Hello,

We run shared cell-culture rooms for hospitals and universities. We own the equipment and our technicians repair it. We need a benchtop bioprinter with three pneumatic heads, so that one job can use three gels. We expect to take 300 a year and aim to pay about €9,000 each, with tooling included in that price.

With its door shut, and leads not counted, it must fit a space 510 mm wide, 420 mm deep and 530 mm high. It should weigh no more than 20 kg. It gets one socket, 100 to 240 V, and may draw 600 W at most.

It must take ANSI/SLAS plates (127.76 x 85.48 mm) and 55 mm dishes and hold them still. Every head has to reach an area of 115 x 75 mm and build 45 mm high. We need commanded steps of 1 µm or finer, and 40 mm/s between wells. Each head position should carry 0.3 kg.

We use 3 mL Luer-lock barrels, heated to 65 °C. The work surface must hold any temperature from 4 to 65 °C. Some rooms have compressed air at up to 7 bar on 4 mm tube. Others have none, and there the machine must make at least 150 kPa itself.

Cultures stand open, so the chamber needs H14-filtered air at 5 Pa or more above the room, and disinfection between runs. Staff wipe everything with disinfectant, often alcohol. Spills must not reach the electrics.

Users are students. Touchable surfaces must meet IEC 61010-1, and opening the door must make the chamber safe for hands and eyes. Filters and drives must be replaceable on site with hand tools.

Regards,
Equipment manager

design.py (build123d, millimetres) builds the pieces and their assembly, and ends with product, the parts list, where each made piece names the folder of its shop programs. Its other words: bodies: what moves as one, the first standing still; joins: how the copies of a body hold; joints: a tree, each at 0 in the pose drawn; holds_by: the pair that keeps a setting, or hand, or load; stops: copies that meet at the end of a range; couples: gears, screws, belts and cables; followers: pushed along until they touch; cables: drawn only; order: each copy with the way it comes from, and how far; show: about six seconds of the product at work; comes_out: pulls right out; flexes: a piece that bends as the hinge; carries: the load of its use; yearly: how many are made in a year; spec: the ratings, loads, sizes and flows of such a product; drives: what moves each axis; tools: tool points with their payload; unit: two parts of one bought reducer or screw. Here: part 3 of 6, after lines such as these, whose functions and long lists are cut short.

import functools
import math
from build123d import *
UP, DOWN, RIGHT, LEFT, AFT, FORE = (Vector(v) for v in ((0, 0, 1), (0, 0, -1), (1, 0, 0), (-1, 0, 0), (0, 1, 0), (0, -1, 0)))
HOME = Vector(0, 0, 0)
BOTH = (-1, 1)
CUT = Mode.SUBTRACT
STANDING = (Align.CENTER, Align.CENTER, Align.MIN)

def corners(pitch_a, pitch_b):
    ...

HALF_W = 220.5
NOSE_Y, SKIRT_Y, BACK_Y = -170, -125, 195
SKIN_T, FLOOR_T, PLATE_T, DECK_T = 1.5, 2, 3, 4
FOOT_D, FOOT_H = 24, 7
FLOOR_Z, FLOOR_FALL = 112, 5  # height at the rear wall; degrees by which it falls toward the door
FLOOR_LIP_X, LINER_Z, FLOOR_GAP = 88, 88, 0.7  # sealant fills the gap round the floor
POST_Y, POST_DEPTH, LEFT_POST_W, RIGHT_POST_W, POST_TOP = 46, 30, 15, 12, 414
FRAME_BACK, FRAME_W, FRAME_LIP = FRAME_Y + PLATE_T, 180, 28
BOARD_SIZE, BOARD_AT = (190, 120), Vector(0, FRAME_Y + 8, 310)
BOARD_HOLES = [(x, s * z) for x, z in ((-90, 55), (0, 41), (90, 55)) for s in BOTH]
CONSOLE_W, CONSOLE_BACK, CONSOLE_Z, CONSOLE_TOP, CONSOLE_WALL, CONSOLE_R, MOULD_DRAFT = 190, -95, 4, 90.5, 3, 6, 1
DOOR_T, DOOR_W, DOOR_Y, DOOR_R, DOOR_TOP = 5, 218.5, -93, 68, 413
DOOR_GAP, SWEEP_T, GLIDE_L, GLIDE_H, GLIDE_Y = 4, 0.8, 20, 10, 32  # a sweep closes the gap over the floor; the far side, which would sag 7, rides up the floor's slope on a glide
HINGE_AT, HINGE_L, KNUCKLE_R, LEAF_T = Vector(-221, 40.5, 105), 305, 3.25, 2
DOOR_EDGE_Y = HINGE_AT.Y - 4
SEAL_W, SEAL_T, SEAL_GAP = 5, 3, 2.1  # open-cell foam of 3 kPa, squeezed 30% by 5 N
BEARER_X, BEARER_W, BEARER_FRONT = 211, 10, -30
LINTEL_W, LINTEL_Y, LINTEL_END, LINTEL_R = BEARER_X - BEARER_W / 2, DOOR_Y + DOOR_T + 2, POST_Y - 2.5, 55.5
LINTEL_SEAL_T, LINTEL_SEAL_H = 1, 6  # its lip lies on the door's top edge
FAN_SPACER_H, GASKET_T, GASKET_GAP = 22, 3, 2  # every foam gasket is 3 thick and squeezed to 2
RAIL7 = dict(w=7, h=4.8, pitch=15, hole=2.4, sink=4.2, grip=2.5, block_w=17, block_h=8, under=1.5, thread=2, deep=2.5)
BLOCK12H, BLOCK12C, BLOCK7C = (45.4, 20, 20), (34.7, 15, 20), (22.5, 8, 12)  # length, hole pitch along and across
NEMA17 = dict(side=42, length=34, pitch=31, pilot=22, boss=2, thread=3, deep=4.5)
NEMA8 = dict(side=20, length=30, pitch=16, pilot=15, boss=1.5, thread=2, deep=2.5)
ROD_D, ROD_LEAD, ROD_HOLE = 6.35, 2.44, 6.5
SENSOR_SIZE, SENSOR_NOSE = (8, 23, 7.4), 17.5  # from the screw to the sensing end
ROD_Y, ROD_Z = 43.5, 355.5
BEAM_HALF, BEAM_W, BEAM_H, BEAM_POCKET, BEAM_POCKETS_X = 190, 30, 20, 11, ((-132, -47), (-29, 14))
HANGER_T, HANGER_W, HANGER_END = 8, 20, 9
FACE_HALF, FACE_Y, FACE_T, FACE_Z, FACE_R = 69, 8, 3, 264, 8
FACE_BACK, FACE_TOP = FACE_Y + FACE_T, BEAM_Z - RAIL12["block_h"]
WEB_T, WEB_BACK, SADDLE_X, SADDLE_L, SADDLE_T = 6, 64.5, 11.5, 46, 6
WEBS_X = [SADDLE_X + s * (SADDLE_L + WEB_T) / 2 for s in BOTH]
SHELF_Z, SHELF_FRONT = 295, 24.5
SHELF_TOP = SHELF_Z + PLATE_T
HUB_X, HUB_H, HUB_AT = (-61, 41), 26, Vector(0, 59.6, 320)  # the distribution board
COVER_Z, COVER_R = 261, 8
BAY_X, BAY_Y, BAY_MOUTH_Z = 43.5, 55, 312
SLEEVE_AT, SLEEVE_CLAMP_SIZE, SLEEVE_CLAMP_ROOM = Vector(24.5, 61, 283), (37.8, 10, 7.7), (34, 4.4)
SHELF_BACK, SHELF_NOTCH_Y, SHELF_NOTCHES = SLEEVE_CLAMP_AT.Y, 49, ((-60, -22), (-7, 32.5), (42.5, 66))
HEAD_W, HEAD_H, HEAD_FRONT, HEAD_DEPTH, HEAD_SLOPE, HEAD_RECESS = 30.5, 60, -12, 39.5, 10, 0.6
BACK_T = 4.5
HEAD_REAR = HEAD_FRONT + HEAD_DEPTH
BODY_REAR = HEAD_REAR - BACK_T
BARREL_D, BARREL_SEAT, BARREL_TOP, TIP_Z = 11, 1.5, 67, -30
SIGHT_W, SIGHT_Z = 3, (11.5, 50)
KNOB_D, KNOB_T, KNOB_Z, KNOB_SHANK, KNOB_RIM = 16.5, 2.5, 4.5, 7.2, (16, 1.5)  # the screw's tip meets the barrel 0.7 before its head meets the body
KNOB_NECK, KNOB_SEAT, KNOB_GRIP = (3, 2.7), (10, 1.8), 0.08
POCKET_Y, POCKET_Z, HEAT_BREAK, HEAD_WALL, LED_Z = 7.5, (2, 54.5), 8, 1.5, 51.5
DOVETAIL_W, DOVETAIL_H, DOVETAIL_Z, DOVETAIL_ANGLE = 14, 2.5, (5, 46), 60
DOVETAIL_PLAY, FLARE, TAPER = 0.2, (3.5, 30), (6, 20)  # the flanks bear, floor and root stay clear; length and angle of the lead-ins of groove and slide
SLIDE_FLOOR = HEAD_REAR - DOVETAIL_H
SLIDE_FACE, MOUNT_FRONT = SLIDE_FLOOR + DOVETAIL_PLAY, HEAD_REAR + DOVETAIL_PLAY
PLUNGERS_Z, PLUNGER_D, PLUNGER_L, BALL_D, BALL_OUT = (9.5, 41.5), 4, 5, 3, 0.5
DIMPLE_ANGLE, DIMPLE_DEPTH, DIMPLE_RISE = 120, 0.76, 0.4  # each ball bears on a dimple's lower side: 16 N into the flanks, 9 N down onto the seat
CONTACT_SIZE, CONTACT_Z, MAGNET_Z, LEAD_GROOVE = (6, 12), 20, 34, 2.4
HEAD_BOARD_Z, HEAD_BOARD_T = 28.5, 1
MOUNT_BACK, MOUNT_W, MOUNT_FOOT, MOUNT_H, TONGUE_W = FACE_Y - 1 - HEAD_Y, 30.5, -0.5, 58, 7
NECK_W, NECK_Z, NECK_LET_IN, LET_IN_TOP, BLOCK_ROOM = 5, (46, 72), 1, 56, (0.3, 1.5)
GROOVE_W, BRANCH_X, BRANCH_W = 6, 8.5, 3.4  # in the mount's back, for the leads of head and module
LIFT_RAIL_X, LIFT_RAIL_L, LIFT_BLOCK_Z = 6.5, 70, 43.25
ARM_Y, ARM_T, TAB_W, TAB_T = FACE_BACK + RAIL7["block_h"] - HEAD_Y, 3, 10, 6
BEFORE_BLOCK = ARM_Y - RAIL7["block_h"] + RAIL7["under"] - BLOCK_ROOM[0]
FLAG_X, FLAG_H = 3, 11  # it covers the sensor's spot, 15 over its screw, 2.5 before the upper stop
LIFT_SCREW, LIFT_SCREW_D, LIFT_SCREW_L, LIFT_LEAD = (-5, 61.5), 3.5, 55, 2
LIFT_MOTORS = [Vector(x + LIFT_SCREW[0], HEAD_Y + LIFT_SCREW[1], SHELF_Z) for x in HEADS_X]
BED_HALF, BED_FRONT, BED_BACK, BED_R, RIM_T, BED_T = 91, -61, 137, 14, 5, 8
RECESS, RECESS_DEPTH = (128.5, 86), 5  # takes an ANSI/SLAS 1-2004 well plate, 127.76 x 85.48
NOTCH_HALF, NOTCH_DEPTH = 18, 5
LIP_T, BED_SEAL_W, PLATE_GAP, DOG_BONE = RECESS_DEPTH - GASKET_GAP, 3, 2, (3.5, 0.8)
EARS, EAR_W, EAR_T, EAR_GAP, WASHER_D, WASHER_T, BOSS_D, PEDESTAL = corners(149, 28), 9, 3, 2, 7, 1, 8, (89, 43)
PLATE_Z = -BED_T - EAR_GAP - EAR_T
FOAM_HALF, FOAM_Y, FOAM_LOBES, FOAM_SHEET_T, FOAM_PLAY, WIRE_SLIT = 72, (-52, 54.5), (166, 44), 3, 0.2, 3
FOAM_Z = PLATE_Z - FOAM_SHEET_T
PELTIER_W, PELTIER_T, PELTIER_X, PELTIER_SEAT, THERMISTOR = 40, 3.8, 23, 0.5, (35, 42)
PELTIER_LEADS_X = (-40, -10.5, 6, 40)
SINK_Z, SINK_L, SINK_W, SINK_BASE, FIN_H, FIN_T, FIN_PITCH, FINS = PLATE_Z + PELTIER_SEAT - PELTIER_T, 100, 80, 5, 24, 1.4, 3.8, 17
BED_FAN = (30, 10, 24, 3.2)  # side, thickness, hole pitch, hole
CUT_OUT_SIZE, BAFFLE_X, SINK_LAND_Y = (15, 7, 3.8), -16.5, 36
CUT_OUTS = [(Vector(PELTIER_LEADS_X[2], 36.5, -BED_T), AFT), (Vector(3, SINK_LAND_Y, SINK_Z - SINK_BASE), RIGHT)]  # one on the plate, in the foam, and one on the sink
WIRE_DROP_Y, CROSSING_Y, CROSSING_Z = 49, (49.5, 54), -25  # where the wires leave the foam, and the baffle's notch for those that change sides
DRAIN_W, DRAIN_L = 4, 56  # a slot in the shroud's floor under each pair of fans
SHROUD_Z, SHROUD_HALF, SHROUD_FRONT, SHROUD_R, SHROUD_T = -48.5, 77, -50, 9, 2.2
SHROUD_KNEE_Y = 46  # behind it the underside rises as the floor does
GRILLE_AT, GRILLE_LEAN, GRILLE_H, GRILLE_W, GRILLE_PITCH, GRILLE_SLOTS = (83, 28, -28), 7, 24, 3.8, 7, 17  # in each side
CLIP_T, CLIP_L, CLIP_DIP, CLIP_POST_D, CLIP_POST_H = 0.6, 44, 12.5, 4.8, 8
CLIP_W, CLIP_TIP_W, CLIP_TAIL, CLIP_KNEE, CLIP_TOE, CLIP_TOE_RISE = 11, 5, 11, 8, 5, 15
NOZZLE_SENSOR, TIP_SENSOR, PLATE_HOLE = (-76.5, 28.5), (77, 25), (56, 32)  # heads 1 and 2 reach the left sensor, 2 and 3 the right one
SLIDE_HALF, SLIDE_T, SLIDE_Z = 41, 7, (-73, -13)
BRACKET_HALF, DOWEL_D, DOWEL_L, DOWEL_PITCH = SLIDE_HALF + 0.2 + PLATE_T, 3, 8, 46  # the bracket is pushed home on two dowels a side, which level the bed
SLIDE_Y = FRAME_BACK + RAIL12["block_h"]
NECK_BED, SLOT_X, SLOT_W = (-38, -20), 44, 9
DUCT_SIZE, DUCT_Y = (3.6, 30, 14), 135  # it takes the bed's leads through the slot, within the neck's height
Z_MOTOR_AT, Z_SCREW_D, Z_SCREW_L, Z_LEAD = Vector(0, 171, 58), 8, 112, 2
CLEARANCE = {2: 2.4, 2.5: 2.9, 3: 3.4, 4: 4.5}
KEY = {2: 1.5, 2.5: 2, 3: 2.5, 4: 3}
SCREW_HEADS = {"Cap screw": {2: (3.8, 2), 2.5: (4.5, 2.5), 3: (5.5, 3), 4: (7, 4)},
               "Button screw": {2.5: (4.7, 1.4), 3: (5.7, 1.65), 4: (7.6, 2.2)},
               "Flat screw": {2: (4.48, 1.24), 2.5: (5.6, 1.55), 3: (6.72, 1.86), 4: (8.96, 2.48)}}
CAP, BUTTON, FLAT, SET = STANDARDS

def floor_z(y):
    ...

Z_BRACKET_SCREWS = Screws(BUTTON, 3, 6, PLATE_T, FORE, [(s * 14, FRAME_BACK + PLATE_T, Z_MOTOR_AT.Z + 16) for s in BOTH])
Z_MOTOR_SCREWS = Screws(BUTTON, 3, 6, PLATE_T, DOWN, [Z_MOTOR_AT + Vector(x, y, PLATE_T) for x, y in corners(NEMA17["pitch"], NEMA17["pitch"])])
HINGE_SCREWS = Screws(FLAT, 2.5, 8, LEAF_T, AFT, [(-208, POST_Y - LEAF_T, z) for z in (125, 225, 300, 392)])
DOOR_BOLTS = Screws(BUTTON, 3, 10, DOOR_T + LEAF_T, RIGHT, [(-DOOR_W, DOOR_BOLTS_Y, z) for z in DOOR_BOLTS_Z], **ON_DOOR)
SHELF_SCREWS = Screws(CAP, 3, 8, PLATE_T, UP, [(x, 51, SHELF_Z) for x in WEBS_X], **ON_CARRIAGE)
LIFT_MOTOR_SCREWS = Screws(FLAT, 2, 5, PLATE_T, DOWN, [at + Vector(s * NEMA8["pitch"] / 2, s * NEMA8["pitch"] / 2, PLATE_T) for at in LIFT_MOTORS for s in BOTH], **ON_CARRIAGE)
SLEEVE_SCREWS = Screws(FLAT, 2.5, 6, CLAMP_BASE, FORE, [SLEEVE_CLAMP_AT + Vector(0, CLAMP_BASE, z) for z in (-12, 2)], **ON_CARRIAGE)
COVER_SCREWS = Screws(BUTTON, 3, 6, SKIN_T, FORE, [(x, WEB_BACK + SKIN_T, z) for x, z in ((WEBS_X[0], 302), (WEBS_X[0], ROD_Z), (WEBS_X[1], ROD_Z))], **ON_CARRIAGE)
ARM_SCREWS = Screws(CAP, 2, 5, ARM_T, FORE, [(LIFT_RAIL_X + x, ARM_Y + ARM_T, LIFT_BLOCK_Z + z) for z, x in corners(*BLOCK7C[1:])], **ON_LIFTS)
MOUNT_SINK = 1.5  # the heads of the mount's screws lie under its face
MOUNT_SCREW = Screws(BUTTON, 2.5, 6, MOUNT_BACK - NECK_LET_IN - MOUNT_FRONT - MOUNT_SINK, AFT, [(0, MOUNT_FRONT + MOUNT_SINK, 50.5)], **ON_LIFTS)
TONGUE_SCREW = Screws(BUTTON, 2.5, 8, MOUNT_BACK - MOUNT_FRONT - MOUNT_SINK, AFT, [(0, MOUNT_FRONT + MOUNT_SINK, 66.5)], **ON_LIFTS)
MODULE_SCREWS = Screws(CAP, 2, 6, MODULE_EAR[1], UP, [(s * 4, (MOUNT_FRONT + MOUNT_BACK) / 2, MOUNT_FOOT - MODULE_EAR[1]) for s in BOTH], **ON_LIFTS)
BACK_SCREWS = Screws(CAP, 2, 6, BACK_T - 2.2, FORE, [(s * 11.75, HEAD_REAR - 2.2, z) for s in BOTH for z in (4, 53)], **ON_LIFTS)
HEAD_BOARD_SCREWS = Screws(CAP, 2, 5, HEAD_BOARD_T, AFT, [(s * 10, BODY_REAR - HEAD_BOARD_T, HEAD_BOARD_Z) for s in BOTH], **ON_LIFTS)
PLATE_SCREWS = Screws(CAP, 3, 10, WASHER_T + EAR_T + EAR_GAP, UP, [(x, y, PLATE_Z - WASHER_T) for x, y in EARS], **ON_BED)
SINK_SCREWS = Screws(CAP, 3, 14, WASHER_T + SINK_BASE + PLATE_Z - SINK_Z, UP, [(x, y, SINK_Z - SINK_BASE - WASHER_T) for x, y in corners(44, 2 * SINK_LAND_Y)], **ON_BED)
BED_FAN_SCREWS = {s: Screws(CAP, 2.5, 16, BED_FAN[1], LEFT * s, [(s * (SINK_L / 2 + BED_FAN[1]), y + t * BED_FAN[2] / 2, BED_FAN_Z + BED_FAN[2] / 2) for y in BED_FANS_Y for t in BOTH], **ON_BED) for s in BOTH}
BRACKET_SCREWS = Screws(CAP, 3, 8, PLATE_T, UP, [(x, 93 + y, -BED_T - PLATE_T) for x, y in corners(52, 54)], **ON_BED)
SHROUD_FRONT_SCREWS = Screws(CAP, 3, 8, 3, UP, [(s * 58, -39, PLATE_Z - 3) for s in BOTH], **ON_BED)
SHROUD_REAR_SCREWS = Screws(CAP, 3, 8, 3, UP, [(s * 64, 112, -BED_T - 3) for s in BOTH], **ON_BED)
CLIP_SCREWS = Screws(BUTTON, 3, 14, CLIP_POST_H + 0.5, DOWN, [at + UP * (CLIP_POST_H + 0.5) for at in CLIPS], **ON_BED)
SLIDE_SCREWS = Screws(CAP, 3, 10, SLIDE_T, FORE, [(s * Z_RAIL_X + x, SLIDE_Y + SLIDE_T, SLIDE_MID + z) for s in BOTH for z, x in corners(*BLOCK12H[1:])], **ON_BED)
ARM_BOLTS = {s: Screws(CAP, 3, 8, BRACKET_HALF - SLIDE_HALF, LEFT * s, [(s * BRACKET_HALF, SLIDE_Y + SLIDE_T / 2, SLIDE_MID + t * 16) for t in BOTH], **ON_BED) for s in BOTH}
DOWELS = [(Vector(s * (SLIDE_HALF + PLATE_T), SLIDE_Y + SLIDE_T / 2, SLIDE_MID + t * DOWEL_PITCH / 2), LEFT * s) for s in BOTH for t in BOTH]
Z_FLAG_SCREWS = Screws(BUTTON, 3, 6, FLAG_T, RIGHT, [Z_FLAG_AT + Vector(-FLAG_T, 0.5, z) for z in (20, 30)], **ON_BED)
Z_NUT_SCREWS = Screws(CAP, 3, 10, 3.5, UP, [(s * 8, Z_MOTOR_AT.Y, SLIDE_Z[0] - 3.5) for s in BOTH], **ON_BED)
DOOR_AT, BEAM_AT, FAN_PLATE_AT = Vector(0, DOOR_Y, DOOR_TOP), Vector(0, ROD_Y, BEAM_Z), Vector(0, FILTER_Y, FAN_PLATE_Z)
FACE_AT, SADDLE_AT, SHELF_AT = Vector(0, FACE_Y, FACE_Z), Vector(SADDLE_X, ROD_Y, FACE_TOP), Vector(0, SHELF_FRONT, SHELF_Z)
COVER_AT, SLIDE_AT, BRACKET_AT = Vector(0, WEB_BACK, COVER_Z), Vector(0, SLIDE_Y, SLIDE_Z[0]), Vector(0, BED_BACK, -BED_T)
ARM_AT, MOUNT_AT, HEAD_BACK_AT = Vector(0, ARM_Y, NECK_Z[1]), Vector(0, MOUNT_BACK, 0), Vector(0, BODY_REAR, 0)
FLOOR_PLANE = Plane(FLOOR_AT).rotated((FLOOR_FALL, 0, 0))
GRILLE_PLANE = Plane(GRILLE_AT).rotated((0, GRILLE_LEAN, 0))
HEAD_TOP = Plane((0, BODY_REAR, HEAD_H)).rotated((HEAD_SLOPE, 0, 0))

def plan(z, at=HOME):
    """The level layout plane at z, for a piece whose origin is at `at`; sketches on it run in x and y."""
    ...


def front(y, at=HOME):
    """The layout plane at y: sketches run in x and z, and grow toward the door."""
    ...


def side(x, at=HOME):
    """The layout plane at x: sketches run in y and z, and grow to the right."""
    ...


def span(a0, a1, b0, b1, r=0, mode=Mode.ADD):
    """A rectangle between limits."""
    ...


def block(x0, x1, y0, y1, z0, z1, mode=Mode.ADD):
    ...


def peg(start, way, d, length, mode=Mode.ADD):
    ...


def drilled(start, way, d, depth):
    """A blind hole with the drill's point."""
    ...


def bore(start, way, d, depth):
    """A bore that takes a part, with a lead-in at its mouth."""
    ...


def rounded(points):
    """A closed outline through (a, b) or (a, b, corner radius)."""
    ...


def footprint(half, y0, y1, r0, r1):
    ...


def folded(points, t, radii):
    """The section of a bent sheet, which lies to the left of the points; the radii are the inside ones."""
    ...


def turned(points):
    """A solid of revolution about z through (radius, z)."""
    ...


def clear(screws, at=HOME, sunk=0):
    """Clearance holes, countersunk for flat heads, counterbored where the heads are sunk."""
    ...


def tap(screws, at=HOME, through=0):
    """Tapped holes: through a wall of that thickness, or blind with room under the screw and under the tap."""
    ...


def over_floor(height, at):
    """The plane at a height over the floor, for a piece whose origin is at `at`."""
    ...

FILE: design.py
def make_motor_shelf():
    """It carries the lifts' motors, and on a tab the loom's clamp."""
    at, tab = SHELF_AT, SLEEVE_CLAMP_SIZE[1]
    with BuildPart() as shelf:
        with BuildSketch(plan(SHELF_Z, at)):
            span(-FACE_HALF + 3, 60, SHELF_FRONT, SHELF_BACK, 2)
            with Locations(*[(p.X, p.Y) for p in LIFT_MOTORS]):
                Circle(NEMA8["pilot"] / 2 + 0.15, mode=CUT)
            for ends in SHELF_NOTCHES:
                span(*ends, SHELF_NOTCH_Y, WEB_BACK, 1.5, CUT)
        extrude(amount=PLATE_T)
        with BuildSketch(side(SLEEVE_AT.X - tab / 2, at)):
            add(folded([(SHELF_BACK, SLEEVE_AT.Z - SLEEVE_CLAMP_ROOM[0] / 2), (SHELF_BACK, SHELF_TOP), (SHELF_NOTCH_Y, SHELF_TOP)], PLATE_T, [PLATE_T]))
        extrude(amount=tab)
        for screws in (SHELF_SCREWS, LIFT_MOTOR_SCREWS):
            clear(screws, at)
        tap(SLEEVE_SCREWS, at, through=PLATE_T)
    return shelf.part


def make_carriage_cover():
    """Its right rear corner steps in to a bay; the loom comes through the step, by a mouth that is open below."""
    at, back, lip, hump, foot = COVER_AT, WEB_BACK + SKIN_T, FACE_HALF - COVER_R - 3, BAY_X - 2 * SKIN_T - 0.5, COVER_Z + 2 * SKIN_T + 1
    walls = [(FACE_HALF, FACE_BACK + 0.3), (FACE_HALF, BAY_Y), (BAY_X, BAY_Y), (BAY_X, back), (-FACE_HALF, back), (-FACE_HALF, FACE_BACK + 0.3)]
    with BuildPart() as cover:
        with BuildSketch(plan(foot, at)):
            add(folded(walls, SKIN_T, [SKIN_T] * 3 + [COVER_R - SKIN_T]))
        extrude(amount=FACE_TOP - FACE_R - COVER_Z)
        with BuildSketch(plan(foot, at)):
            span(hump, BAY_X + SKIN_T + 0.5, BAY_Y - SKIN_T, back)
        extrude(amount=BAY_MOUTH_Z - foot, mode=CUT)
        with BuildSketch(side(-lip, at)):
            add(folded([(FACE_BACK + 2, COVER_Z), (back, COVER_Z), (back, COVER_Z + 10)], SKIN_T, [SKIN_T]))
        extrude(amount=lip + hump)
        with BuildSketch(plan(COVER_Z, at)):
            span(hump, lip, FACE_BACK + 2, BAY_Y - SKIN_T)
        extrude(amount=SKIN_T)
        with BuildSketch(side(0, at)):
            span(0, ROD_Y + 4.5, ROD_Z - 4.5, ROD_Z + 4.5, 4)
        extrude(amount=FACE_HALF, both=True, mode=CUT)
        clear(COVER_SCREWS, at)
    return cover.part


def block_room():
    """The gap between the neck's foot and the arm's plate, in which the guide block lies; seen from the side."""
    with BuildSketch() as room:
        span(BEFORE_BLOCK, ARM_Y, NECK_Z[0] - 4, LIFT_BLOCK_Z + BLOCK7C[0] / 2 + BLOCK_ROOM[1], 1.6)
    return room.sketch


def make_lift_arm():
    """A plate on the guide block with a flag for the sensor, a neck through the face's slot, and a tab for the nut."""
    at, (x, y), top = ARM_AT, LIFT_SCREW, NECK_Z[1]
    left, right, foot = x - TAB_W / 2, LIFT_RAIL_X + RAIL7["block_w"] / 2 + 0.5, LIFT_BLOCK_Z - 8
    nose = MOUNT_BACK - NECK_LET_IN
    with BuildPart() as arm:
        with BuildSketch(front(ARM_Y, at)):
            span(-NECK_W / 2, NECK_W / 2, *NECK_Z, 1.5)
        extrude(amount=ARM_Y - nose)
        with BuildSketch(side(0, at)):
            add(block_room())
            span(nose, MOUNT_BACK, LET_IN_TOP, top)
        extrude(amount=NECK_W / 2, both=True, mode=CUT)
        with BuildSketch(front(ARM_Y + ARM_T, at)):
            add(rounded([(-NECK_W / 2, foot), (right, foot), (right, top + FLAG_H), (FLAG_X, top + FLAG_H), (FLAG_X, top, 2.1), (left, top), (left, top - TAB_T), (-NECK_W / 2, top - TAB_T, 2.1)]))
        extrude(amount=ARM_T)
        with BuildSketch(front(ARM_Y + ARM_T, at)):
            span(x - TAB_W / 2, x + TAB_W / 2, top - TAB_T, top)
        extrude(amount=ARM_Y + ARM_T - y - TAB_W / 2)
        bore(Vector(x, y, top - TAB_T) - at, UP, 6, TAB_T)
        clear(ARM_SCREWS, at)
        tap(TONGUE_SCREW, at)
        tap(MOUNT_SCREW, at, through=BEFORE_BLOCK - nose)
    return arm.part


def flank(y):
    """Half the dovetail's width at a depth."""
    return DOVETAIL_W / 2 - (y - SLIDE_FACE) / math.tan(math.radians(DOVETAIL_ANGLE))


def slide_flank():
    """The right flank of the mount's slide at its root, in x and z; it tapers at the top, and runs on past both ends."""
    (length, angle), root, top = TAPER, flank(MOUNT_FRONT), DOVETAIL_Z[1]
    return [(root, 0), (root, top - length), (root - (length + 4) * math.tan(math.radians(angle)), top + 4)]


def groove_flank():
    """The right flank of the head's groove at its floor, in x and z; it flares at the mouth, and ends in the run-out."""
    (length, angle), wide = FLARE, flank(SLIDE_FLOOR)
    return [(wide + (length + 4) * math.tan(math.radians(angle)), -4), (wide, length), (wide, DOVETAIL_Z[1] - 2)]


def both_flanks(right):
    return rounded(right + [(-x, z) for x, z in right[::-1]])


def make_head_mount():
    at, half, neck, (foot, top) = MOUNT_AT, MOUNT_W / 2, TONGUE_W / 2, DOVETAIL_Z
    (low, high), branch = [CONTACT_Z + s * GROOVE_W / 2 for s in BOTH], [BRANCH_X + s * BRANCH_W / 2 for s in BOTH]
    with BuildPart() as mount:
        with BuildSketch(front(MOUNT_FRONT, at)):
            add(both_flanks(slide_flank()))
        extrude(amount=DOVETAIL_H, taper=DOVETAIL_ANGLE - 90)
        split(bisect_by=plan(top, at), keep=Keep.BOTTOM)
        split(bisect_by=plan(foot, at), keep=Keep.TOP)
        with BuildSketch(front(MOUNT_BACK, at)):
            add(rounded([(-half, MOUNT_FOOT, 2), (half, MOUNT_FOOT, 2), (half, MOUNT_H, 1), (neck, MOUNT_H, 2.1), (neck, NECK_Z[1], 0.5), (-neck, NECK_Z[1], 0.5), (-neck, MOUNT_H, 2.1), (-half, MOUNT_H, 1)]))
        extrude(amount=MOUNT_BACK - MOUNT_FRONT)
        with BuildSketch(front(MOUNT_BACK, at)):
            span(-NECK_W / 2 - 0.02, NECK_W / 2 + 0.02, NECK_Z[0] - 0.2, LET_IN_TOP + 1.8, 1.6)
        extrude(amount=NECK_LET_IN, mode=CUT)
        with BuildSketch(front(MOUNT_BACK, at)):
            with Locations((0, CONTACT_Z)):
                RectangleRounded(CONTACT_SIZE[0] + 0.1, CONTACT_SIZE[1] + 0.1, 1.6)
        extrude(amount=BACK_T + DOVETAIL_H, mode=CUT)
        with BuildSketch(front(MOUNT_BACK, at)):
            add(rounded([(-half, high), (-half, low), (branch[0], low, 4), (branch[0], MOUNT_FOOT), (branch[1], MOUNT_FOOT), (branch[1], low, 4), (half, low), (half, high)]))  # for the leads
        extrude(amount=LEAD_GROOVE, mode=CUT)
        bore(Vector(0, SLIDE_FACE, MAGNET_Z) - at, AFT, 6.1, 2)
        for z in PLUNGERS_Z:
            bore(Vector(0, SLIDE_FACE, z) - at, AFT, PLUNGER_D, MOUNT_BACK - SLIDE_FACE)
        for screws in (MOUNT_SCREW, TONGUE_SCREW):
            clear(screws, at, sunk=MOUNT_SINK)
        tap(MODULE_SCREWS, at)
    return mount.part


# ---------------------------------------------------------------- Head


def head_outline(inset):
    """The head seen from above: a half round toward the door."""
    half = HEAD_W / 2
    with BuildSketch() as outline:
        with Locations((0, HEAD_FRONT + half)):
            Circle(half - inset)
        span(inset - half, half - inset, HEAD_FRONT + half, BODY_REAR + 5)
    return outline.sketch


def head_pocket(gap):
    """The room for the board, between the lugs of the four screws."""
    half, lug, (z0, z1) = HEAD_W / 2 - HEAD_WALL - gap, 8.75 - gap, POCKET_Z
    right = [(lug, z0 + gap), (lug, z0 + 5.5 + gap), (half, z0 + 5.5 + gap), (half, z1 - 5.5 - gap), (lug, z1 - 5.5 - gap), (lug, z1 - gap)]
    return rounded([(x, z, 2.1) for x, z in right] + [(-x, z, 2.1) for x, z in right[::-1]])


def make_head_body():
    with BuildPart() as body:
        with BuildSketch():
            add(head_outline(0))
        extrude(amount=HEAD_H + 2)
        fillet([e for e in body.faces().sort_by(Axis.Z)[0].edges() if e.center().Y < BODY_REAR], 2)
        split(bisect_by=Plane.XZ.offset(-BODY_REAR), keep=Keep.TOP)
        split(bisect_by=HEAD_TOP, keep=Keep.BOTTOM)
        with BuildSketch(HEAD_TOP):
            with Locations((0, -BODY_REAR - 0.5)):
                add(head_outline(HEAD_WALL))
        extrude(amount=-HEAD_RECESS, mode=CUT)
        mouth = HEAD_H - BODY_REAR * math.tan(math.radians(HEAD_SLOPE)) - 2.5
        r = BARREL_D / 2 + 0.15
        add(turned([(0, 0), (4.8, 0), (4.8, BARREL_SEAT), (r, BARREL_SEAT), (r, mouth), (r + 4, mouth + 4), (0, mouth + 4)]), mode=CUT)
        with BuildSketch(front(0)):
            with Locations((0, sum(SIGHT_Z) / 2)):
                SlotOverall(SIGHT_Z[1] - SIGHT_Z[0], SIGHT_W, rotation=90)
        extrude(amount=-HEAD_FRONT, mode=CUT)
        peg((0, 0, KNOB_Z), FORE, 4, -HEAD_FRONT, CUT)
        with BuildSketch(front(BODY_REAR)):
            add(head_pocket(0))
        extrude(amount=BODY_REAR - POCKET_Y, mode=CUT)
        with BuildSketch(front(POCKET_Y)):
            with Locations(*[(s * 10.1, HEAD_BOARD_Z) for s in BOTH]):
                SlotOverall(38, 6.4, rotation=90)  # heat breaks
        extrude(amount=HEAT_BREAK, mode=CUT)
        peg((0, 0, LED_Z), AFT, 2.1, POCKET_Y, CUT)
        tap(BACK_SCREWS)
    return body.part


def make_head_back():
    at = HEAD_BACK_AT
    with BuildPart() as back:
        with BuildSketch(front(HEAD_REAR, at)):
            add(footprint(HEAD_W / 2, 0, HEAD_H, 2, 0.5))
        extrude(amount=BACK_T)
        with BuildSketch(front(SLIDE_FLOOR, at).reverse()):
            add(both_flanks([(x, -z) for x, z in groove_flank()]))
        extrude(amount=DOVETAIL_H, taper=90 - DOVETAIL_ANGLE, mode=CUT)
        with BuildSketch(front(HEAD_REAR, at)):
            with Locations((0, DOVETAIL_Z[1] - 4)):
                RectangleRounded(DOVETAIL_W + 3.5, 8, 1.6)  # run-out of the dovetail, and the head's seat
        extrude(amount=DOVETAIL_H, mode=CUT)
        with BuildSketch(front(HEAD_REAR, at)):
            with Locations((0, CONTACT_Z)):
                RectangleRounded(CONTACT_SIZE[0] + 0.4, CONTACT_SIZE[1] + 0.4, 1.6)
            with Locations((0, MAGNET_Z)):
                Circle(3.05)
        extrude(amount=BACK_T, mode=CUT)
        with Locations(*[Plane(Vector(0, SLIDE_FLOOR, z + DIMPLE_RISE) - at, z_dir=FORE) for z in PLUNGERS_Z]):
            Cone(DIMPLE_DEPTH * math.tan(math.radians(DIMPLE_ANGLE / 2)), 0, DIMPLE_DEPTH, align=STANDING, mode=CUT)
        clear(BACK_SCREWS, at, sunk=2.2)
        tap(HEAD_BOARD_SCREWS, at, through=BACK_T)
    return back.part


def make_lock_screw():
    """An M4 shank, a neck that lets little heat through, a bright rim, and a knurled boss for the knob."""
    neck, length, rim, high = KNOB_NECK[0] / 2, KNOB_NECK[1], KNOB_RIM[0] / 2, KNOB_RIM[1]
    boss, top = (KNOB_SEAT[0] + KNOB_GRIP) / 2, high + KNOB_SEAT[1] - 0.1
    with BuildPart() as screw:
        with BuildSketch(Plane.XZ):
            Polygon((0, -KNOB_SHANK), (1.5, -KNOB_SHANK), (2, 0.5 - KNOB_SHANK), (2, -length - 0.5), (neck, -length), (neck, 0), (rim - 0.3, 0), (rim, 0.3), (rim, high),
                    (boss, high), (boss, top - 0.3), (boss - 0.3, top), (0, top), align=None)
        revolve(axis=Axis.Z)
    return screw.part


def make_lock_knob():
    r, seat, deep = KNOB_D / 2, KNOB_SEAT[0] / 2, KNOB_SEAT[1]
    with BuildPart() as knob:
        with BuildSketch(Plane.XZ):
            Polygon((0, deep), (seat, deep), (seat, 0), (r, 0), (r, KNOB_T - 0.5), (r - 0.5, KNOB_T), (0, KNOB_T), align=None)
        revolve(axis=Axis.Z)
    return knob.part


# ---------------------------------------------------------------- Bed


def recess_outline(more, r=0):
    """The recess, with the notch that centres a round dish; or an outline so much outside it, with round corners."""
    x, y, corner = RECESS[0] / 2 + more, RECESS[1] / 2 + more, (r,) * (r > 0)
    return rounded([(-x, -y, *corner), (x, -y, *corner), (x, y, *corner), (NOTCH_HALF, y, 4), (0, y + NOTCH_DEPTH, 4), (-NOTCH_HALF, y, 4), (-x, y, *corner)])


def recess_window(more=0):
    """The recess with its corners drilled free for a well plate."""
    d, inset = DOG_BONE
    with BuildSketch() as window:
        add(recess_outline(more))
        with GridLocations(RECESS[0] - 2 * inset, RECESS[1] - 2 * inset, 2, 2):
            Circle(d / 2 + more)
    return window.sketch


def bed_outline(inset):
    return footprint(BED_HALF - inset, BED_FRONT + inset, BED_BACK - inset, BED_R - inset, 4 - inset)


def make_bed_frame():
    with BuildPart() as frame:
        with BuildSketch():
            add(bed_outline(0))
        extrude(amount=-RIM_T)
        with BuildSketch():
            add(bed_outline(SHROUD_T + 0.4))
        extrude(amount=-BED_T)
        with BuildSketch(plan(-LIP_T)):
            add(recess_outline(BED_SEAL_W + PLATE_GAP, 2 + PLATE_GAP))  # the plate's room
        extrude(amount=LIP_T - BED_T, mode=CUT)
        with BuildSketch():
            add(recess_window())
            with Locations(NOZZLE_SENSOR):
                RectangleRounded(8.2, 5.2, 1.6)
            with Locations(TIP_SENSOR):
                Circle(1.6)
        extrude(amount=-BED_T, mode=CUT)
        for screws in (PLATE_SCREWS, BRACKET_SCREWS, SHROUD_REAR_SCREWS):
            tap(screws)
        tap(CLIP_SCREWS, through=BED_T)
    return frame.part


def plate_lands(more):
    """What stands down from the thermal plate: the pedestal of the Peltier elements, ribs that end in the ears, and bosses for screws and thermistor."""
    x, y, (ear_x, ear_y) = PEDESTAL[0] / 2 + more, PEDESTAL[1] / 2 + more, EARS[-1]
    rib = ear_y + EAR_W / 2 + more
    right = [(x, -y), (x + EAR_W, -rib), (x, -ear_y), (x, ear_y), (x + EAR_W, rib), (x, y)]
    with BuildSketch() as lands:
        Polygon(*right, *[(-a, -b) for a, b in right], align=None)
        with GridLocations(1, 2 * ear_y, 1, 2):
            SlotCenterToCenter(2 * ear_x, EAR_W + 2 * more)
        fillet([v for v in lands.vertices() if abs(abs(v.X) - x) < 0.01 and abs(v.Y) < ear_y], 3.2 - more)
        with Locations(THERMISTOR, *[(p.X, p.Y) for p in SINK_SCREWS.seats + SHROUD_FRONT_SCREWS.seats]):
            Circle(BOSS_D / 2 + more)
    return lands.sketch


def make_thermal_plate():
    at = UP * PLATE_Z
    with BuildPart() as plate:
        with BuildSketch():
            add(plate_lands(0))
        extrude(amount=EAR_T)
        with BuildSketch(plan(EAR_T)):
            add(plate_lands(0))
            add(recess_outline(BED_SEAL_W, 2), mode=Mode.INTERSECT)
        extrude(amount=EAR_GAP)
        with BuildSketch(plan(-BED_T, at)):
            add(recess_outline(BED_SEAL_W, 2))
        extrude(amount=BED_T - RECESS_DEPTH)
        drilled(Vector(*PLATE_HOLE, -RECESS_DEPTH) - at, DOWN, 3.2, 1.5)
        drilled((*THERMISTOR, 0), UP, 3.1, 6)
        with BuildSketch():  # seats of the Peltier elements
            with GridLocations(2 * PELTIER_X, 1, 2, 1):
                Rectangle(PELTIER_W + 0.4, PELTIER_W + 0.4)
                with GridLocations(PELTIER_W - 1.6, PELTIER_W - 1.6, 2, 2):
                    Circle(1.75)
        extrude(amount=PELTIER_SEAT, mode=CUT)
        clear(PLATE_SCREWS, at)
        for screws in (SINK_SCREWS, SHROUD_FRONT_SCREWS):
            tap(screws, at)
    return plate.part


def make_bed_seal():
    with BuildPart() as seal:
        with BuildSketch():
            add(recess_outline(BED_SEAL_W, 2))
            add(recess_window(0.1), mode=CUT)  # squeezed, it swells flush
        extrude(amount=GASKET_T)
    return seal.part


def foam_outline():
    with BuildSketch() as outline:
        span(-FOAM_HALF, FOAM_HALF, *FOAM_Y, 4)
        RectangleRounded(*FOAM_LOBES, 4)
    return outline.sketch


def make_upper_foam():
    """It is stuck to plate and frame, round the plate's lands, and shuts the gap between the two."""
    with BuildPart() as foam:
        with BuildSketch():
            add(foam_outline())
            add(plate_lands(FOAM_PLAY), mode=CUT)
            with Locations((CUT_OUTS[0][0].X, 0)):
                span(-CUT_OUT_SIZE[1] / 2 - FOAM_PLAY, CUT_OUT_SIZE[1] / 2 + FOAM_PLAY, 0, WIRE_DROP_Y + WIRE_SLIT / 2, 2, CUT)
        extrude(amount=-BED_T - PLATE_Z)
    return foam.part


def make_lower_foam():
    """It covers lands and cut-out, fills the gap over the heat sink, and is slit for the wires."""
    with BuildPart() as foam:
        with BuildSketch():
            add(foam_outline())
            RectangleRounded(2 * PELTIER_X + PELTIER_W + 4 * FOAM_PLAY, PELTIER_W + 4 * FOAM_PLAY, 0.5, mode=CUT)
            for x in PELTIER_LEADS_X:
                span(x - WIRE_SLIT / 2, x + WIRE_SLIT / 2, 0, 28 if x == CUT_OUTS[0][0].X else WIRE_DROP_Y + WIRE_SLIT / 2, 1, CUT)
            with Locations(THERMISTOR, (CUT_OUTS[0][0].X, WIRE_DROP_Y)):
                Circle(WIRE_SLIT / 2, mode=CUT)
            for screws, d in ((SINK_SCREWS, CLEARANCE[3]), (PLATE_SCREWS, WASHER_D + 2 * FOAM_PLAY), (SHROUD_FRONT_SCREWS, 10 + 2 * FOAM_PLAY)):
                with Locations(*[(p.X, p.Y) for p in screws.seats]):
                    Circle(d / 2, mode=CUT)
        extrude(amount=FOAM_SHEET_T)
    return foam.part


def sink_section():
    """The corners of the heat sink's profile, in y and z."""
    points = [(SINK_W / 2, -SINK_BASE), (SINK_W / 2, 0), (-SINK_W / 2, 0), (-SINK_W / 2, -SINK_BASE)]
    for y in ((k - (FINS - 1) / 2) * FIN_PITCH for k in range(FINS)):
        points += [(y - FIN_T / 2 - 0.2, -SINK_BASE), (y - FIN_T / 2 + 0.2, -SINK_BASE - FIN_H), (y + FIN_T / 2 - 0.2, -SINK_BASE - FIN_H), (y + FIN_T / 2 + 0.2, -SINK_BASE)]
    return points


def make_heat_sink():
    with BuildPart() as sink:
        with BuildSketch(Plane.YZ):
            Polygon(*sink_section(), align=None)
        extrude(amount=SINK_L / 2, both=True)
        clear(SINK_SCREWS, UP * SINK_Z)
        for screws in BED_FAN_SCREWS.values():
            tap(screws, UP * SINK_Z)
    return sink.part


def shroud_slope(wall):
    return Plane((0, SHROUD_KNEE_Y, SHROUD_Z + wall), z_dir=FLOOR_PLANE.z_dir)


def shroud_body(wall):
    with BuildPart() as body:
        with BuildSketch(plan(-BED_T)):
            add(bed_outline(wall))
        with BuildSketch(plan(SHROUD_Z + wall)):
            add(footprint(SHROUD_HALF - 0.7 * wall, SHROUD_FRONT + 0.8 * wall, BED_BACK - 2 - wall, SHROUD_R - wall, 4 - wall))
        loft(ruled=True)
        with BuildSketch(plan(-BED_T)):
            add(bed_outline(wall))
        extrude(amount=BED_T - RIM_T)
        split(bisect_by=shroud_slope(wall), keep=Keep.TOP)
        flat, sloping = body.faces().filter_by(lambda face: face.normal_at().Z < -0.99)
        fillet([edge for edge in flat.edges() + sloping.edges() if not (edge in flat.edges() and edge in sloping.edges())], 3 - wall)
    return body.part


def shroud_baffle():
    """A wall across the shroud, round the heat sink: the air comes in at the left grille and leaves by the right one."""
    inside, floor, fins, base, top, (near, far) = shroud_body(1), SHROUD_Z + 1, (FINS * FIN_PITCH + 1) / 2, SINK_W / 2 + 1, FOAM_Z - 0.2, CROSSING_Y
    beside_sink = [(fins, floor), (fins + 0.5, SINK_Z - SINK_BASE - 0.7), (base, SINK_Z - SINK_BASE - 0.7), (base + 0.3, top)]
    under_bracket = [(BED_BACK, floor), (BED_BACK, -BED_T - PLATE_T - 0.6), (far + 1, -BED_T - PLATE_T - 0.6), (far, CROSSING_Z), (near, CROSSING_Z), (near - 0.5, top)]
    with BuildPart() as baffle:
        with BuildSketch(plan(floor)):
            span(BAFFLE_X - 0.8, BAFFLE_X + 0.8, BED_FRONT, BED_BACK)
        extrude(amount=-BED_T - floor, taper=0.5)
        with BuildSketch(Plane.YZ):
            Polygon(*[(-y, z) for y, z in beside_sink], (BED_FRONT, top), (BED_FRONT, floor), align=None)
            Polygon(*under_bracket, *beside_sink[::-1], align=None)
        extrude(amount=BED_HALF, both=True, mode=Mode.INTERSECT)
        add(inside, mode=Mode.INTERSECT)
    return list(baffle.part.solids())


def shroud_grilles():
    """The slots in both sides; they are drafted both ways from the leaning face on which the mould shuts."""
    reach, waist = 6, GRILLE_W / 2
    with BuildPart() as grilles:
        with BuildSketch(GRILLE_PLANE):
            with GridLocations(1, GRILLE_PITCH, 1, GRILLE_SLOTS):
                add(both_flanks([(waist + 0.7, -reach), (waist, 0), (waist + 0.7, reach)]), rotation=90)
        extrude(amount=GRILLE_H / 2, both=True)
        mirror(about=Plane.YZ)
    return grilles.part


def shroud_features():
    """The baffle and the hollow pillars for the screws; what is hollow in them, and the drains; and the notches for the bracket."""
    pillars, hollows, inside = shroud_baffle(), [], shroud_body(1)
    for screws in (SHROUD_FRONT_SCREWS, SHROUD_REAR_SCREWS):
        for seat in screws.seats:
            height, place = seat.Z - SHROUD_Z, Pos(seat.X, seat.Y, SHROUD_Z)
            pillars.append(place * turned([(0, 0), (5.8, 0), (5, height + screws.grip), (0, height + screws.grip)]) & inside)
            hollows.append(place * turned([(0, 0), (4, 0), (3.3, height), (1.7, height), (1.7, height + screws.grip), (0, height + screws.grip)]))
    with BuildPart() as drains:
        with BuildSketch(plan(SHROUD_Z)):
            with GridLocations(SINK_L + BED_FAN[1], 1, 2, 1):
                SlotOverall(DRAIN_L, DRAIN_W, rotation=90)
        extrude(amount=SHROUD_T, taper=3 * MOULD_DRAFT)
    with BuildPart() as notches:
        with BuildSketch(front(BED_BACK + 1)):
            with Locations(*[(s * SLOT_X, 0) for s in BOTH]):
                Polygon((-SLOT_W / 2, NECK_BED[0] - 0.5), (SLOT_W / 2, NECK_BED[0] - 0.5), (SLOT_W / 2 + 0.8, 0), (-SLOT_W / 2 - 0.8, 0), align=None)
        extrude(amount=8)
    return pillars, hollows + list(drains.part.solids()), notches.part


def make_bed_shroud():
    outside, room, grilles, (pillars, hollows, notches) = shroud_body(0), shroud_body(SHROUD_T), shroud_grilles(), shroud_features()
    with BuildPart() as shroud:
        add(outside)
        add(room, mode=CUT)
        add(pillars)
        add([*hollows, grilles, notches], mode=CUT)
    return shroud.part


def make_bed_bracket():
    at, half, top = BRACKET_AT, BRACKET_HALF, -BED_T
    nose, heel, tail = FOAM_Y[1] + 0.5, BED_BACK - 6, SLIDE_Y + SLIDE_T + 3
    with BuildPart() as bracket:
        with BuildSketch(front(tail, at)):
            add(folded([(half, SLIDE_Z[0]), (half, top), (-half, top), (-half, SLIDE_Z[0])], PLATE_T, [PLATE_T] * 2))
        extrude(amount=tail - nose)
        with BuildSketch(side(0, at)):
            add(rounded([(nose, top), (nose, -30), (100, NECK_BED[0]), (FRAME_BACK + 2, NECK_BED[0], 1), (FRAME_BACK + 2, SLIDE_Z[0] + 2, 3), (tail, SLIDE_Z[0] + 2, 3),
                         (tail, SLIDE_Z[1] - 2, 3), (FRAME_BACK + 2, SLIDE_Z[1] - 2, 2), (FRAME_BACK + 2, NECK_BED[1], 1), (heel, NECK_BED[1], 3), (heel, top)]))
            for dowel, _ in DOWELS[:2]:
                span(dowel.Y - DOWEL_D / 2, tail + 5, dowel.Z - DOWEL_D / 2 - 0.1, dowel.Z + DOWEL_D / 2 + 0.1, DOWEL_D / 2, CUT)
        extrude(amount=half, both=True, mode=Mode.INTERSECT)
        for screws in (BRACKET_SCREWS, *ARM_BOLTS.values()):
            clear(screws, at)
        tap(Z_FLAG_SCREWS, at, through=PLATE_T)
    return bracket.part


def make_z_slide():
    at, foot = SLIDE_AT, SLIDE_Z[0]
    with BuildPart() as slide:
        with BuildSketch(front(SLIDE_Y + SLIDE_T, at)):
            span(-SLIDE_HALF, SLIDE_HALF, *SLIDE_Z)
        extrude(amount=SLIDE_T)
        with BuildSketch(front(SLIDE_Y + SLIDE_T, at)):
            span(-12, 12, foot, foot + 12)
        extrude(amount=SLIDE_Y + SLIDE_T - Z_MOTOR_AT.Y - 9)
        bore(Vector(0, Z_MOTOR_AT.Y, foot) - at, UP, 10.2, 12)
        for dowel, way in DOWELS:
            bore(dowel + way * PLATE_T - at, way, DOWEL_D, DOWEL_L - PLATE_T + 1)
        clear(SLIDE_SCREWS, at)
        for screws in (*ARM_BOLTS.values(), Z_NUT_SCREWS):
            tap(screws, at)
    return slide.part


def make_z_motor_bracket():
    at = Z_MOTOR_AT
    with BuildPart() as bracket:
        with BuildSketch(side(0, at)):
            add(folded([(FRAME_BACK, at.Z + 24), (FRAME_BACK, at.Z), (at.Y + NEMA17["side"] / 2, at.Z)], PLATE_T, [PLATE_T]))
        extrude(amount=NEMA17["side"] / 2 + 1, both=True)
        peg(HOME, UP, NEMA17["pilot"] + 0.4, PLATE_T, CUT)
        for screws in (Z_BRACKET_SCREWS, Z_MOTOR_SCREWS):
            clear(screws, at)
    return bracket.part


def make_dish_clip():
    heel = Vector(CLIP_KNEE, 0) + Vector(CLIP_L - CLIP_KNEE, 0).rotate(Axis.Z, -CLIP_DIP)
    toe = heel + Vector(CLIP_TOE, 0).rotate(Axis.Z, CLIP_TOE_RISE)
    with BuildPart() as clip:
        with BuildSketch(Plane.YZ):
            add(folded([(toe.X, toe.Y), (heel.X, heel.Y), (CLIP_KNEE, 0), (-CLIP_TAIL, 0)], CLIP_T, [5 * CLIP_T, 4 * CLIP_T]))
        extrude(amount=CLIP_W, both=True)
        with BuildSketch(plan(1)):
            add(both_flanks([(CLIP_W / 2, -CLIP_TAIL + 0.5), (CLIP_TIP_W / 2, toe.X - 0.5)]))
            Circle(CLIP_POST_D / 2 + 0.15, mode=CUT)
        extrude(amount=-CLIP_POST_H - 2, mode=Mode.INTERSECT)
    return clip.part


def make_clip_post():
    with BuildPart() as bush:
        Cylinder(CLIP_POST_D / 2, CLIP_POST_H, align=STANDING)
        Cylinder(1.6, CLIP_POST_H, align=STANDING, mode=CUT)
    return bush.part


CLIP_SPRING = dict(wire=0.7, outer=6.8, active_coils=3, free_length=9, fitted_length=CLIP_POST_H - CLIP_T)

def make_clip_spring():
    with BuildPart() as spring:
        Cylinder(CLIP_SPRING["outer"] / 2, CLIP_SPRING["fitted_length"], align=STANDING)
        Cylinder(CLIP_SPRING["outer"] / 2 - CLIP_SPRING["wire"], CLIP_SPRING["fitted_length"], align=STANDING, mode=CUT)
    return spring.part


# ---------------------------------------------------------------- Circuit boards, bare


def make_motion_board():
    with BuildPart() as board:
        with BuildSketch():
            RectangleRounded(*BOARD_SIZE, 3)
            with Locations(*BOARD_HOLES):
                Circle(1.6, mode=CUT)
        extrude(amount=1.6)
    return board.part


def make_carriage_board():
    with BuildPart() as board:
        with BuildSketch():
            span(*HUB_X, -HUB_H / 2, HUB_H / 2, 2)
            with Locations(*[(x, 0) for x in WEBS_X]):
                Circle(1.6, mode=CUT)
        extrude(amount=1.6)
    return board.part


def make_head_board():
    with BuildPart() as board:
        with BuildSketch():
            with Locations((0, -HEAD_BOARD_Z)):
                add(head_pocket(0.5))
            with Locations(*[(p.X, 0) for p in HEAD_BOARD_SCREWS.seats]):
                Circle(1.1, mode=CUT)
        extrude(amount=HEAD_BOARD_T)
    return board.part


# ---------------------------------------------------------------- Bought: fasteners


def hexagon(across, z0, z1, mode=Mode.ADD):
    with BuildSketch(plan(z0)) as outline:
        RegularPolygon(across / 2, 6, major_radius=False)
    extrude(outline.sketch, amount=z1 - z0, mode=mode)


@functools.cache
def make_screw(kind, d, length):
    r, tip = d / 2, 0.12 * d
    head_d, head_h = SCREW_HEADS[kind][d] if kind != SET else (d, 0)
    head, top = {CAP: ([(r, 0), (head_d / 2, 0), (head_d / 2, 0.9 * head_h), (0.45 * head_d, head_h)], head_h),
                 BUTTON: ([(r, 0), (head_d / 2, 0), (head_d / 2, 0.15 * head_h), (0.41 * head_d, 0.6 * head_h), (0.25 * head_d, head_h)], head_h),
                 FLAT: ([(r, -head_h), (head_d / 2, 0)], 0), SET: ([(r, 0)], 0)}[kind]
    shape = turned([(0, -length), (r - tip, -length), (r, tip - length), *head, (0, top)])
    with BuildPart() as screw:
        add(shape)
        hexagon(KEY[d] * {CAP: 1, SET: 0.65}.get(kind, 0.8), top - 0.35 * d, top, CUT)
    return screw.part


def nut(across, height, d):
    with BuildPart() as part:
        hexagon(across, 0, height)
        peg(HOME, UP, d, height, CUT)
    return part.part


def make_blind_nut():
    return turned([(1.5, -1.4), (2.1, -1.4), (2.1, 0), (3.2, 0), (3.2, 1.8), (2.3, 1.8), (2.3, 5.5, 2), (0, 5.5), (0, 4), (1.5, 4)])


def make_clinch_nut():
    return turned([(1.5, -0.9), (2.1, -0.9), (2.1, 0), (3.15, 0), (3.15, 1.5), (1.5, 1.5)])


def make_headed_insert():
    return turned([(1.5, -CONSOLE_WALL), (2.13, -CONSOLE_WALL), (2.13, 0), (3.2, 0), (3.2, 0.8), (1.5, 0.8)])


def ring(d, hole, height):
    return turned([(hole / 2, 0), (d / 2, 0), (d / 2, height), (hole / 2, height)])


def disc(d, height):
    return turned([(0, 0), (d / 2, 0), (d / 2, height), (0, height)])


def spacer(height):
    with BuildPart() as part:
        hexagon(5.5, 0, height)
        peg(HOME, DOWN, 3, DECK_T)
        peg(UP * height, DOWN, 3, 7, CUT)
    return part.part


def grommet(length, width, panel):
    with BuildPart() as part:
        for more, z0, z1, mode in ((2.4, -1, 0, Mode.ADD), (0, 0, panel, Mode.ADD), (2.4, panel, panel + 1, Mode.ADD), (-2, -1, panel + 1, CUT)):
            with BuildSketch(plan(z0)) as outline:
                SlotOverall(length + more, width + more) if length > width else Circle((width + more) / 2)
            extrude(outline.sketch, amount=z1 - z0, mode=mode)
    return part.part


def cable_saddle(size, base, room, screws_x=(0,)):
    """A saddle with two lips; a tie round it draws the lines tight."""
    head_d, head_h = SCREW_HEADS[FLAT][2.5]
    with BuildPart() as part:
        Box(*size, align=STANDING)
        with Locations(UP * base):
            Box(room[0], size[1], room[1], align=STANDING, mode=CUT)
            Box(room[0] - 2, *size[1:], align=STANDING, mode=CUT)
        for x in screws_x:
            peg((x, 0, 0), UP, CLEARANCE[2.5], base, CUT)
            with Locations(Plane((x, 0, base), z_dir=DOWN)):
                Cone(head_d / 2, 1.25, head_h, align=STANDING, mode=CUT)
    return part.part


def make_lead_duct():
    with BuildPart() as part:
        Box(*DUCT_SIZE)
        Box(DUCT_SIZE[0] - 1, DUCT_SIZE[1], DUCT_SIZE[2] - 1, mode=CUT)
    return part.part


def make_plunger():
    r, room = PLUNGER_D / 2 + 0.035, BALL_D / 2 + 0.02
    return turned([(room, 0), (r, 0), (r, PLUNGER_L - 0.3), (r - 0.3, PLUNGER_L), (0, PLUNGER_L), (0, PLUNGER_L - 0.5), (room, PLUNGER_L - 0.5)])


def make_plunger_ball():
    with BuildPart() as ball:
        Sphere(BALL_D / 2)
    return ball.part


def make_foot():
    return turned([(0, 0), (0, -FOOT_H), (0.42 * FOOT_D, -FOOT_H), (FOOT_D / 2, 0)])


# ---------------------------------------------------------------- Bought: guides and drives


def rail(size, length):
    with BuildPart() as part:
        Box(length, size["w"], size["h"], align=STANDING)
        for s in BOTH:
            peg((-length / 2, s * size["w"] / 2, 0.72 * size["h"]), RIGHT, 0.2 * size["h"], length, CUT)
        with Locations(UP * size["h"]):
            with GridLocations(size["pitch"], 1, 2 * int((length / 2 - 5) // size["pitch"]) + 1, 1):
                CounterBoreHole(size["hole"] / 2, size["sink"] / 2, size["h"] - size["grip"])
    return part.part


def guide_block(size, sizes):
    length, along, across = sizes
    half, top = size["block_w"] / 2, size["block_h"]
    with BuildPart() as part:
        block(-0.35 * length, 0.35 * length, -half, half, size["under"], top)
        block(-length / 2, length / 2, 0.3 - half, half - 0.3, size["under"], top - 0.4)
        block(-length, length, -size["w"] / 2 - 0.03, size["w"] / 2 + 0.03, 0, size["h"] + 0.03, CUT)
        for x, y in corners(along, across):
            peg((x, y, top), DOWN, size["thread"], size["deep"], CUT)
    return part.part


def stepper(size, hole, hole_depth):
    """The stator with its end bells and its socket, which looks along -y; the mounting face is z = 0."""
    half, length = size["side"] / 2, size["length"]
    with BuildPart() as part:
        for z0, z1, corner in ((0, -length, 0.27 * half), (0, -0.25 * length, 0.14 * half), (-0.75 * length, -length, 0.14 * half)):
            with BuildSketch(plan(z0)) as bell:
                Rectangle(2 * half, 2 * half)
                chamfer(bell.vertices(), corner)
            extrude(amount=z1 - z0)
        peg(HOME, UP, size["pilot"], size["boss"])
        block(-0.38 * half, 0.38 * half, -half - 4, -half, 1 - length, 8 - length)
        peg(UP * size["boss"], DOWN, hole, hole_depth, CUT)
        for x, y in corners(size["pitch"], size["pitch"]):
            peg((x, y, 0), DOWN, size["thread"], size["deep"], CUT)
    return part.part


def make_rotor_nut():
    return turned([(ROD_D / 2 + 0.03, NEMA17["boss"]), (6.97, NEMA17["boss"]), (6.97, -NEMA17["length"]), (ROD_D / 2 + 0.03, -NEMA17["length"])])


def make_x_screw():
    half, r = BEAM_HALF + HANGER_T, ROD_D / 2
    ridges = [(k + 0.5) * ROD_LEAD for k in range(-int(BEAM_HALF / ROD_LEAD), int(BEAM_HALF / ROD_LEAD))]
    return turned([(0, -half), (r, -half), *[p for z in ridges for p in ((r, z - 0.7), (r - 0.8, z), (r, z + 0.7))], (r, half), (0, half)])


def motor_screw(d, length, size):
    """A lead screw that is the motor's own shaft."""
    return turned([(0, -0.8 * size["length"]), (d / 2, -0.8 * size["length"]), (d / 2, length - 0.4), (d / 2 - 0.4, length), (0, length)])


def make_z_nut():
    with BuildPart() as part:
        add(turned([(4.03, -3.5), (11, -3.5), (11, 0), (5.05, 0), (5.05, 11), (4.03, 11)]))
        for seat in Z_NUT_SCREWS.seats:
            peg((seat.X, 0, 0), DOWN, 3.4, 3.5, CUT)
    return part.part


def make_lift_nut():
    return turned([(1.78, -1), (4.5, -1), (4.5, 0), (3.02, 0), (3.02, TAB_T - 1), (2.8, TAB_T), (1.78, TAB_T)])


def sensor(hole):
    width, length, height = SENSOR_SIZE
    with BuildPart() as part:
        block(-width / 2, width / 2, SENSOR_NOSE - length, SENSOR_NOSE, 0, height)
        peg(HOME, UP, hole, height, CUT)
    return part.part


def hinge_half(of_door):
    pitch, reach = HINGE_L / 11, DOOR_T + LEAF_T - DOOR_W - HINGE_AT.X if of_door else POST_Y - HINGE_AT.Y
    with BuildPart() as part:
        if of_door:
            block(reach - LEAF_T, reach, -21, 0, 0, HINGE_L)
        else:
            block(-1, 17, reach - LEAF_T, reach, 0, HINGE_L)
        for k in range(of_door, 11, 2):
            z0, z1 = k * pitch + 0.1 * of_door, (k + 1) * pitch - 0.1 * of_door
            peg(UP * z0, UP, 2 * KNUCKLE_R, z1 - z0)
            block(*((0, reach, -LEAF_T, 0) if of_door else (-1, 1, 0, reach)), z0, z1)
        peg(HOME, UP, 3.06 if of_door else 3, HINGE_L, CUT if of_door else Mode.ADD)
        if of_door:
            for seat in DOOR_BOLTS.seats:
                peg(seat - HINGE_AT, RIGHT, 4.2, DOOR_BOLTS.grip, CUT)
        else:
            clear(HINGE_SCREWS, HINGE_AT)
    return part.part


def make_door_seal():
    with BuildPart() as part:
        block(-SEAL_W / 2, SEAL_W / 2, -SEAL_T / 2, SEAL_T / 2, 0, DOOR_TOP - HINGE_AT.Z)
    return part.part


def under_door(outline):
    """What fills the gap between door and floor within an outline."""
    with BuildPart() as part:
        with BuildSketch(plan(LINER_Z, DOOR_AT)):
            add(outline)
        extrude(amount=FLOOR_Z - LINER_Z)
        split(bisect_by=over_floor(0, DOOR_AT), keep=Keep.TOP)
        split(bisect_by=over_floor(DOOR_GAP, DOOR_AT), keep=Keep.BOTTOM)
    return part.part


def make_door_sweep():
    inset = (DOOR_T - SWEEP_T) / 2
    x, y = DOOR_W - inset, DOOR_Y + inset
    return under_door(folded([(-x, DOOR_EDGE_Y), (-x, y), (x, y), (x, GLIDE_Y - GLIDE_L / 2 - 0.5)], SWEEP_T, [DOOR_R - inset - SWEEP_T] * 2))


def make_lintel_seal():
    """Its leg is stuck to the lintel in front of the bearers, and its lip reaches over the door's edge."""
    inset, end = DOOR_T / 2, BEARER_FRONT - 0.5
    lintel = lambda more: footprint(LINTEL_W + more, LINTEL_Y - more, POST_Y, LINTEL_R + more, 1)
    with BuildPart() as part:
        for outline, height in ((footprint(DOOR_W - inset, DOOR_Y + inset, POST_Y, DOOR_R - inset, 1), LINTEL_SEAL_T), (lintel(LINTEL_SEAL_T), LINTEL_SEAL_H)):
            with BuildSketch(plan(DOOR_TOP, DOOR_AT)):
                add(outline)
                add(lintel(0), mode=CUT)
                span(-HALF_W, HALF_W, end, BACK_Y, mode=CUT)
            extrude(amount=height)
    return part.part


def make_door_glide():
    """Its foot lies under the door's edge, and its leg is stuck to the inner face."""
    inner, ends = DOOR_W - DOOR_T, (GLIDE_Y - GLIDE_L / 2, GLIDE_Y + GLIDE_L / 2)
    with BuildSketch() as outline:
        span(inner - 1, DOOR_W, *ends)
    foot = under_door(outline.sketch)
    with BuildPart() as part:
        add(foot)
        with BuildSketch(side(inner - 1, DOOR_AT)):
            span(*ends, floor_z(GLIDE_Y) + DOOR_GAP / 2, floor_z(GLIDE_Y) + GLIDE_H)
        extrude(amount=1)
    return part.part
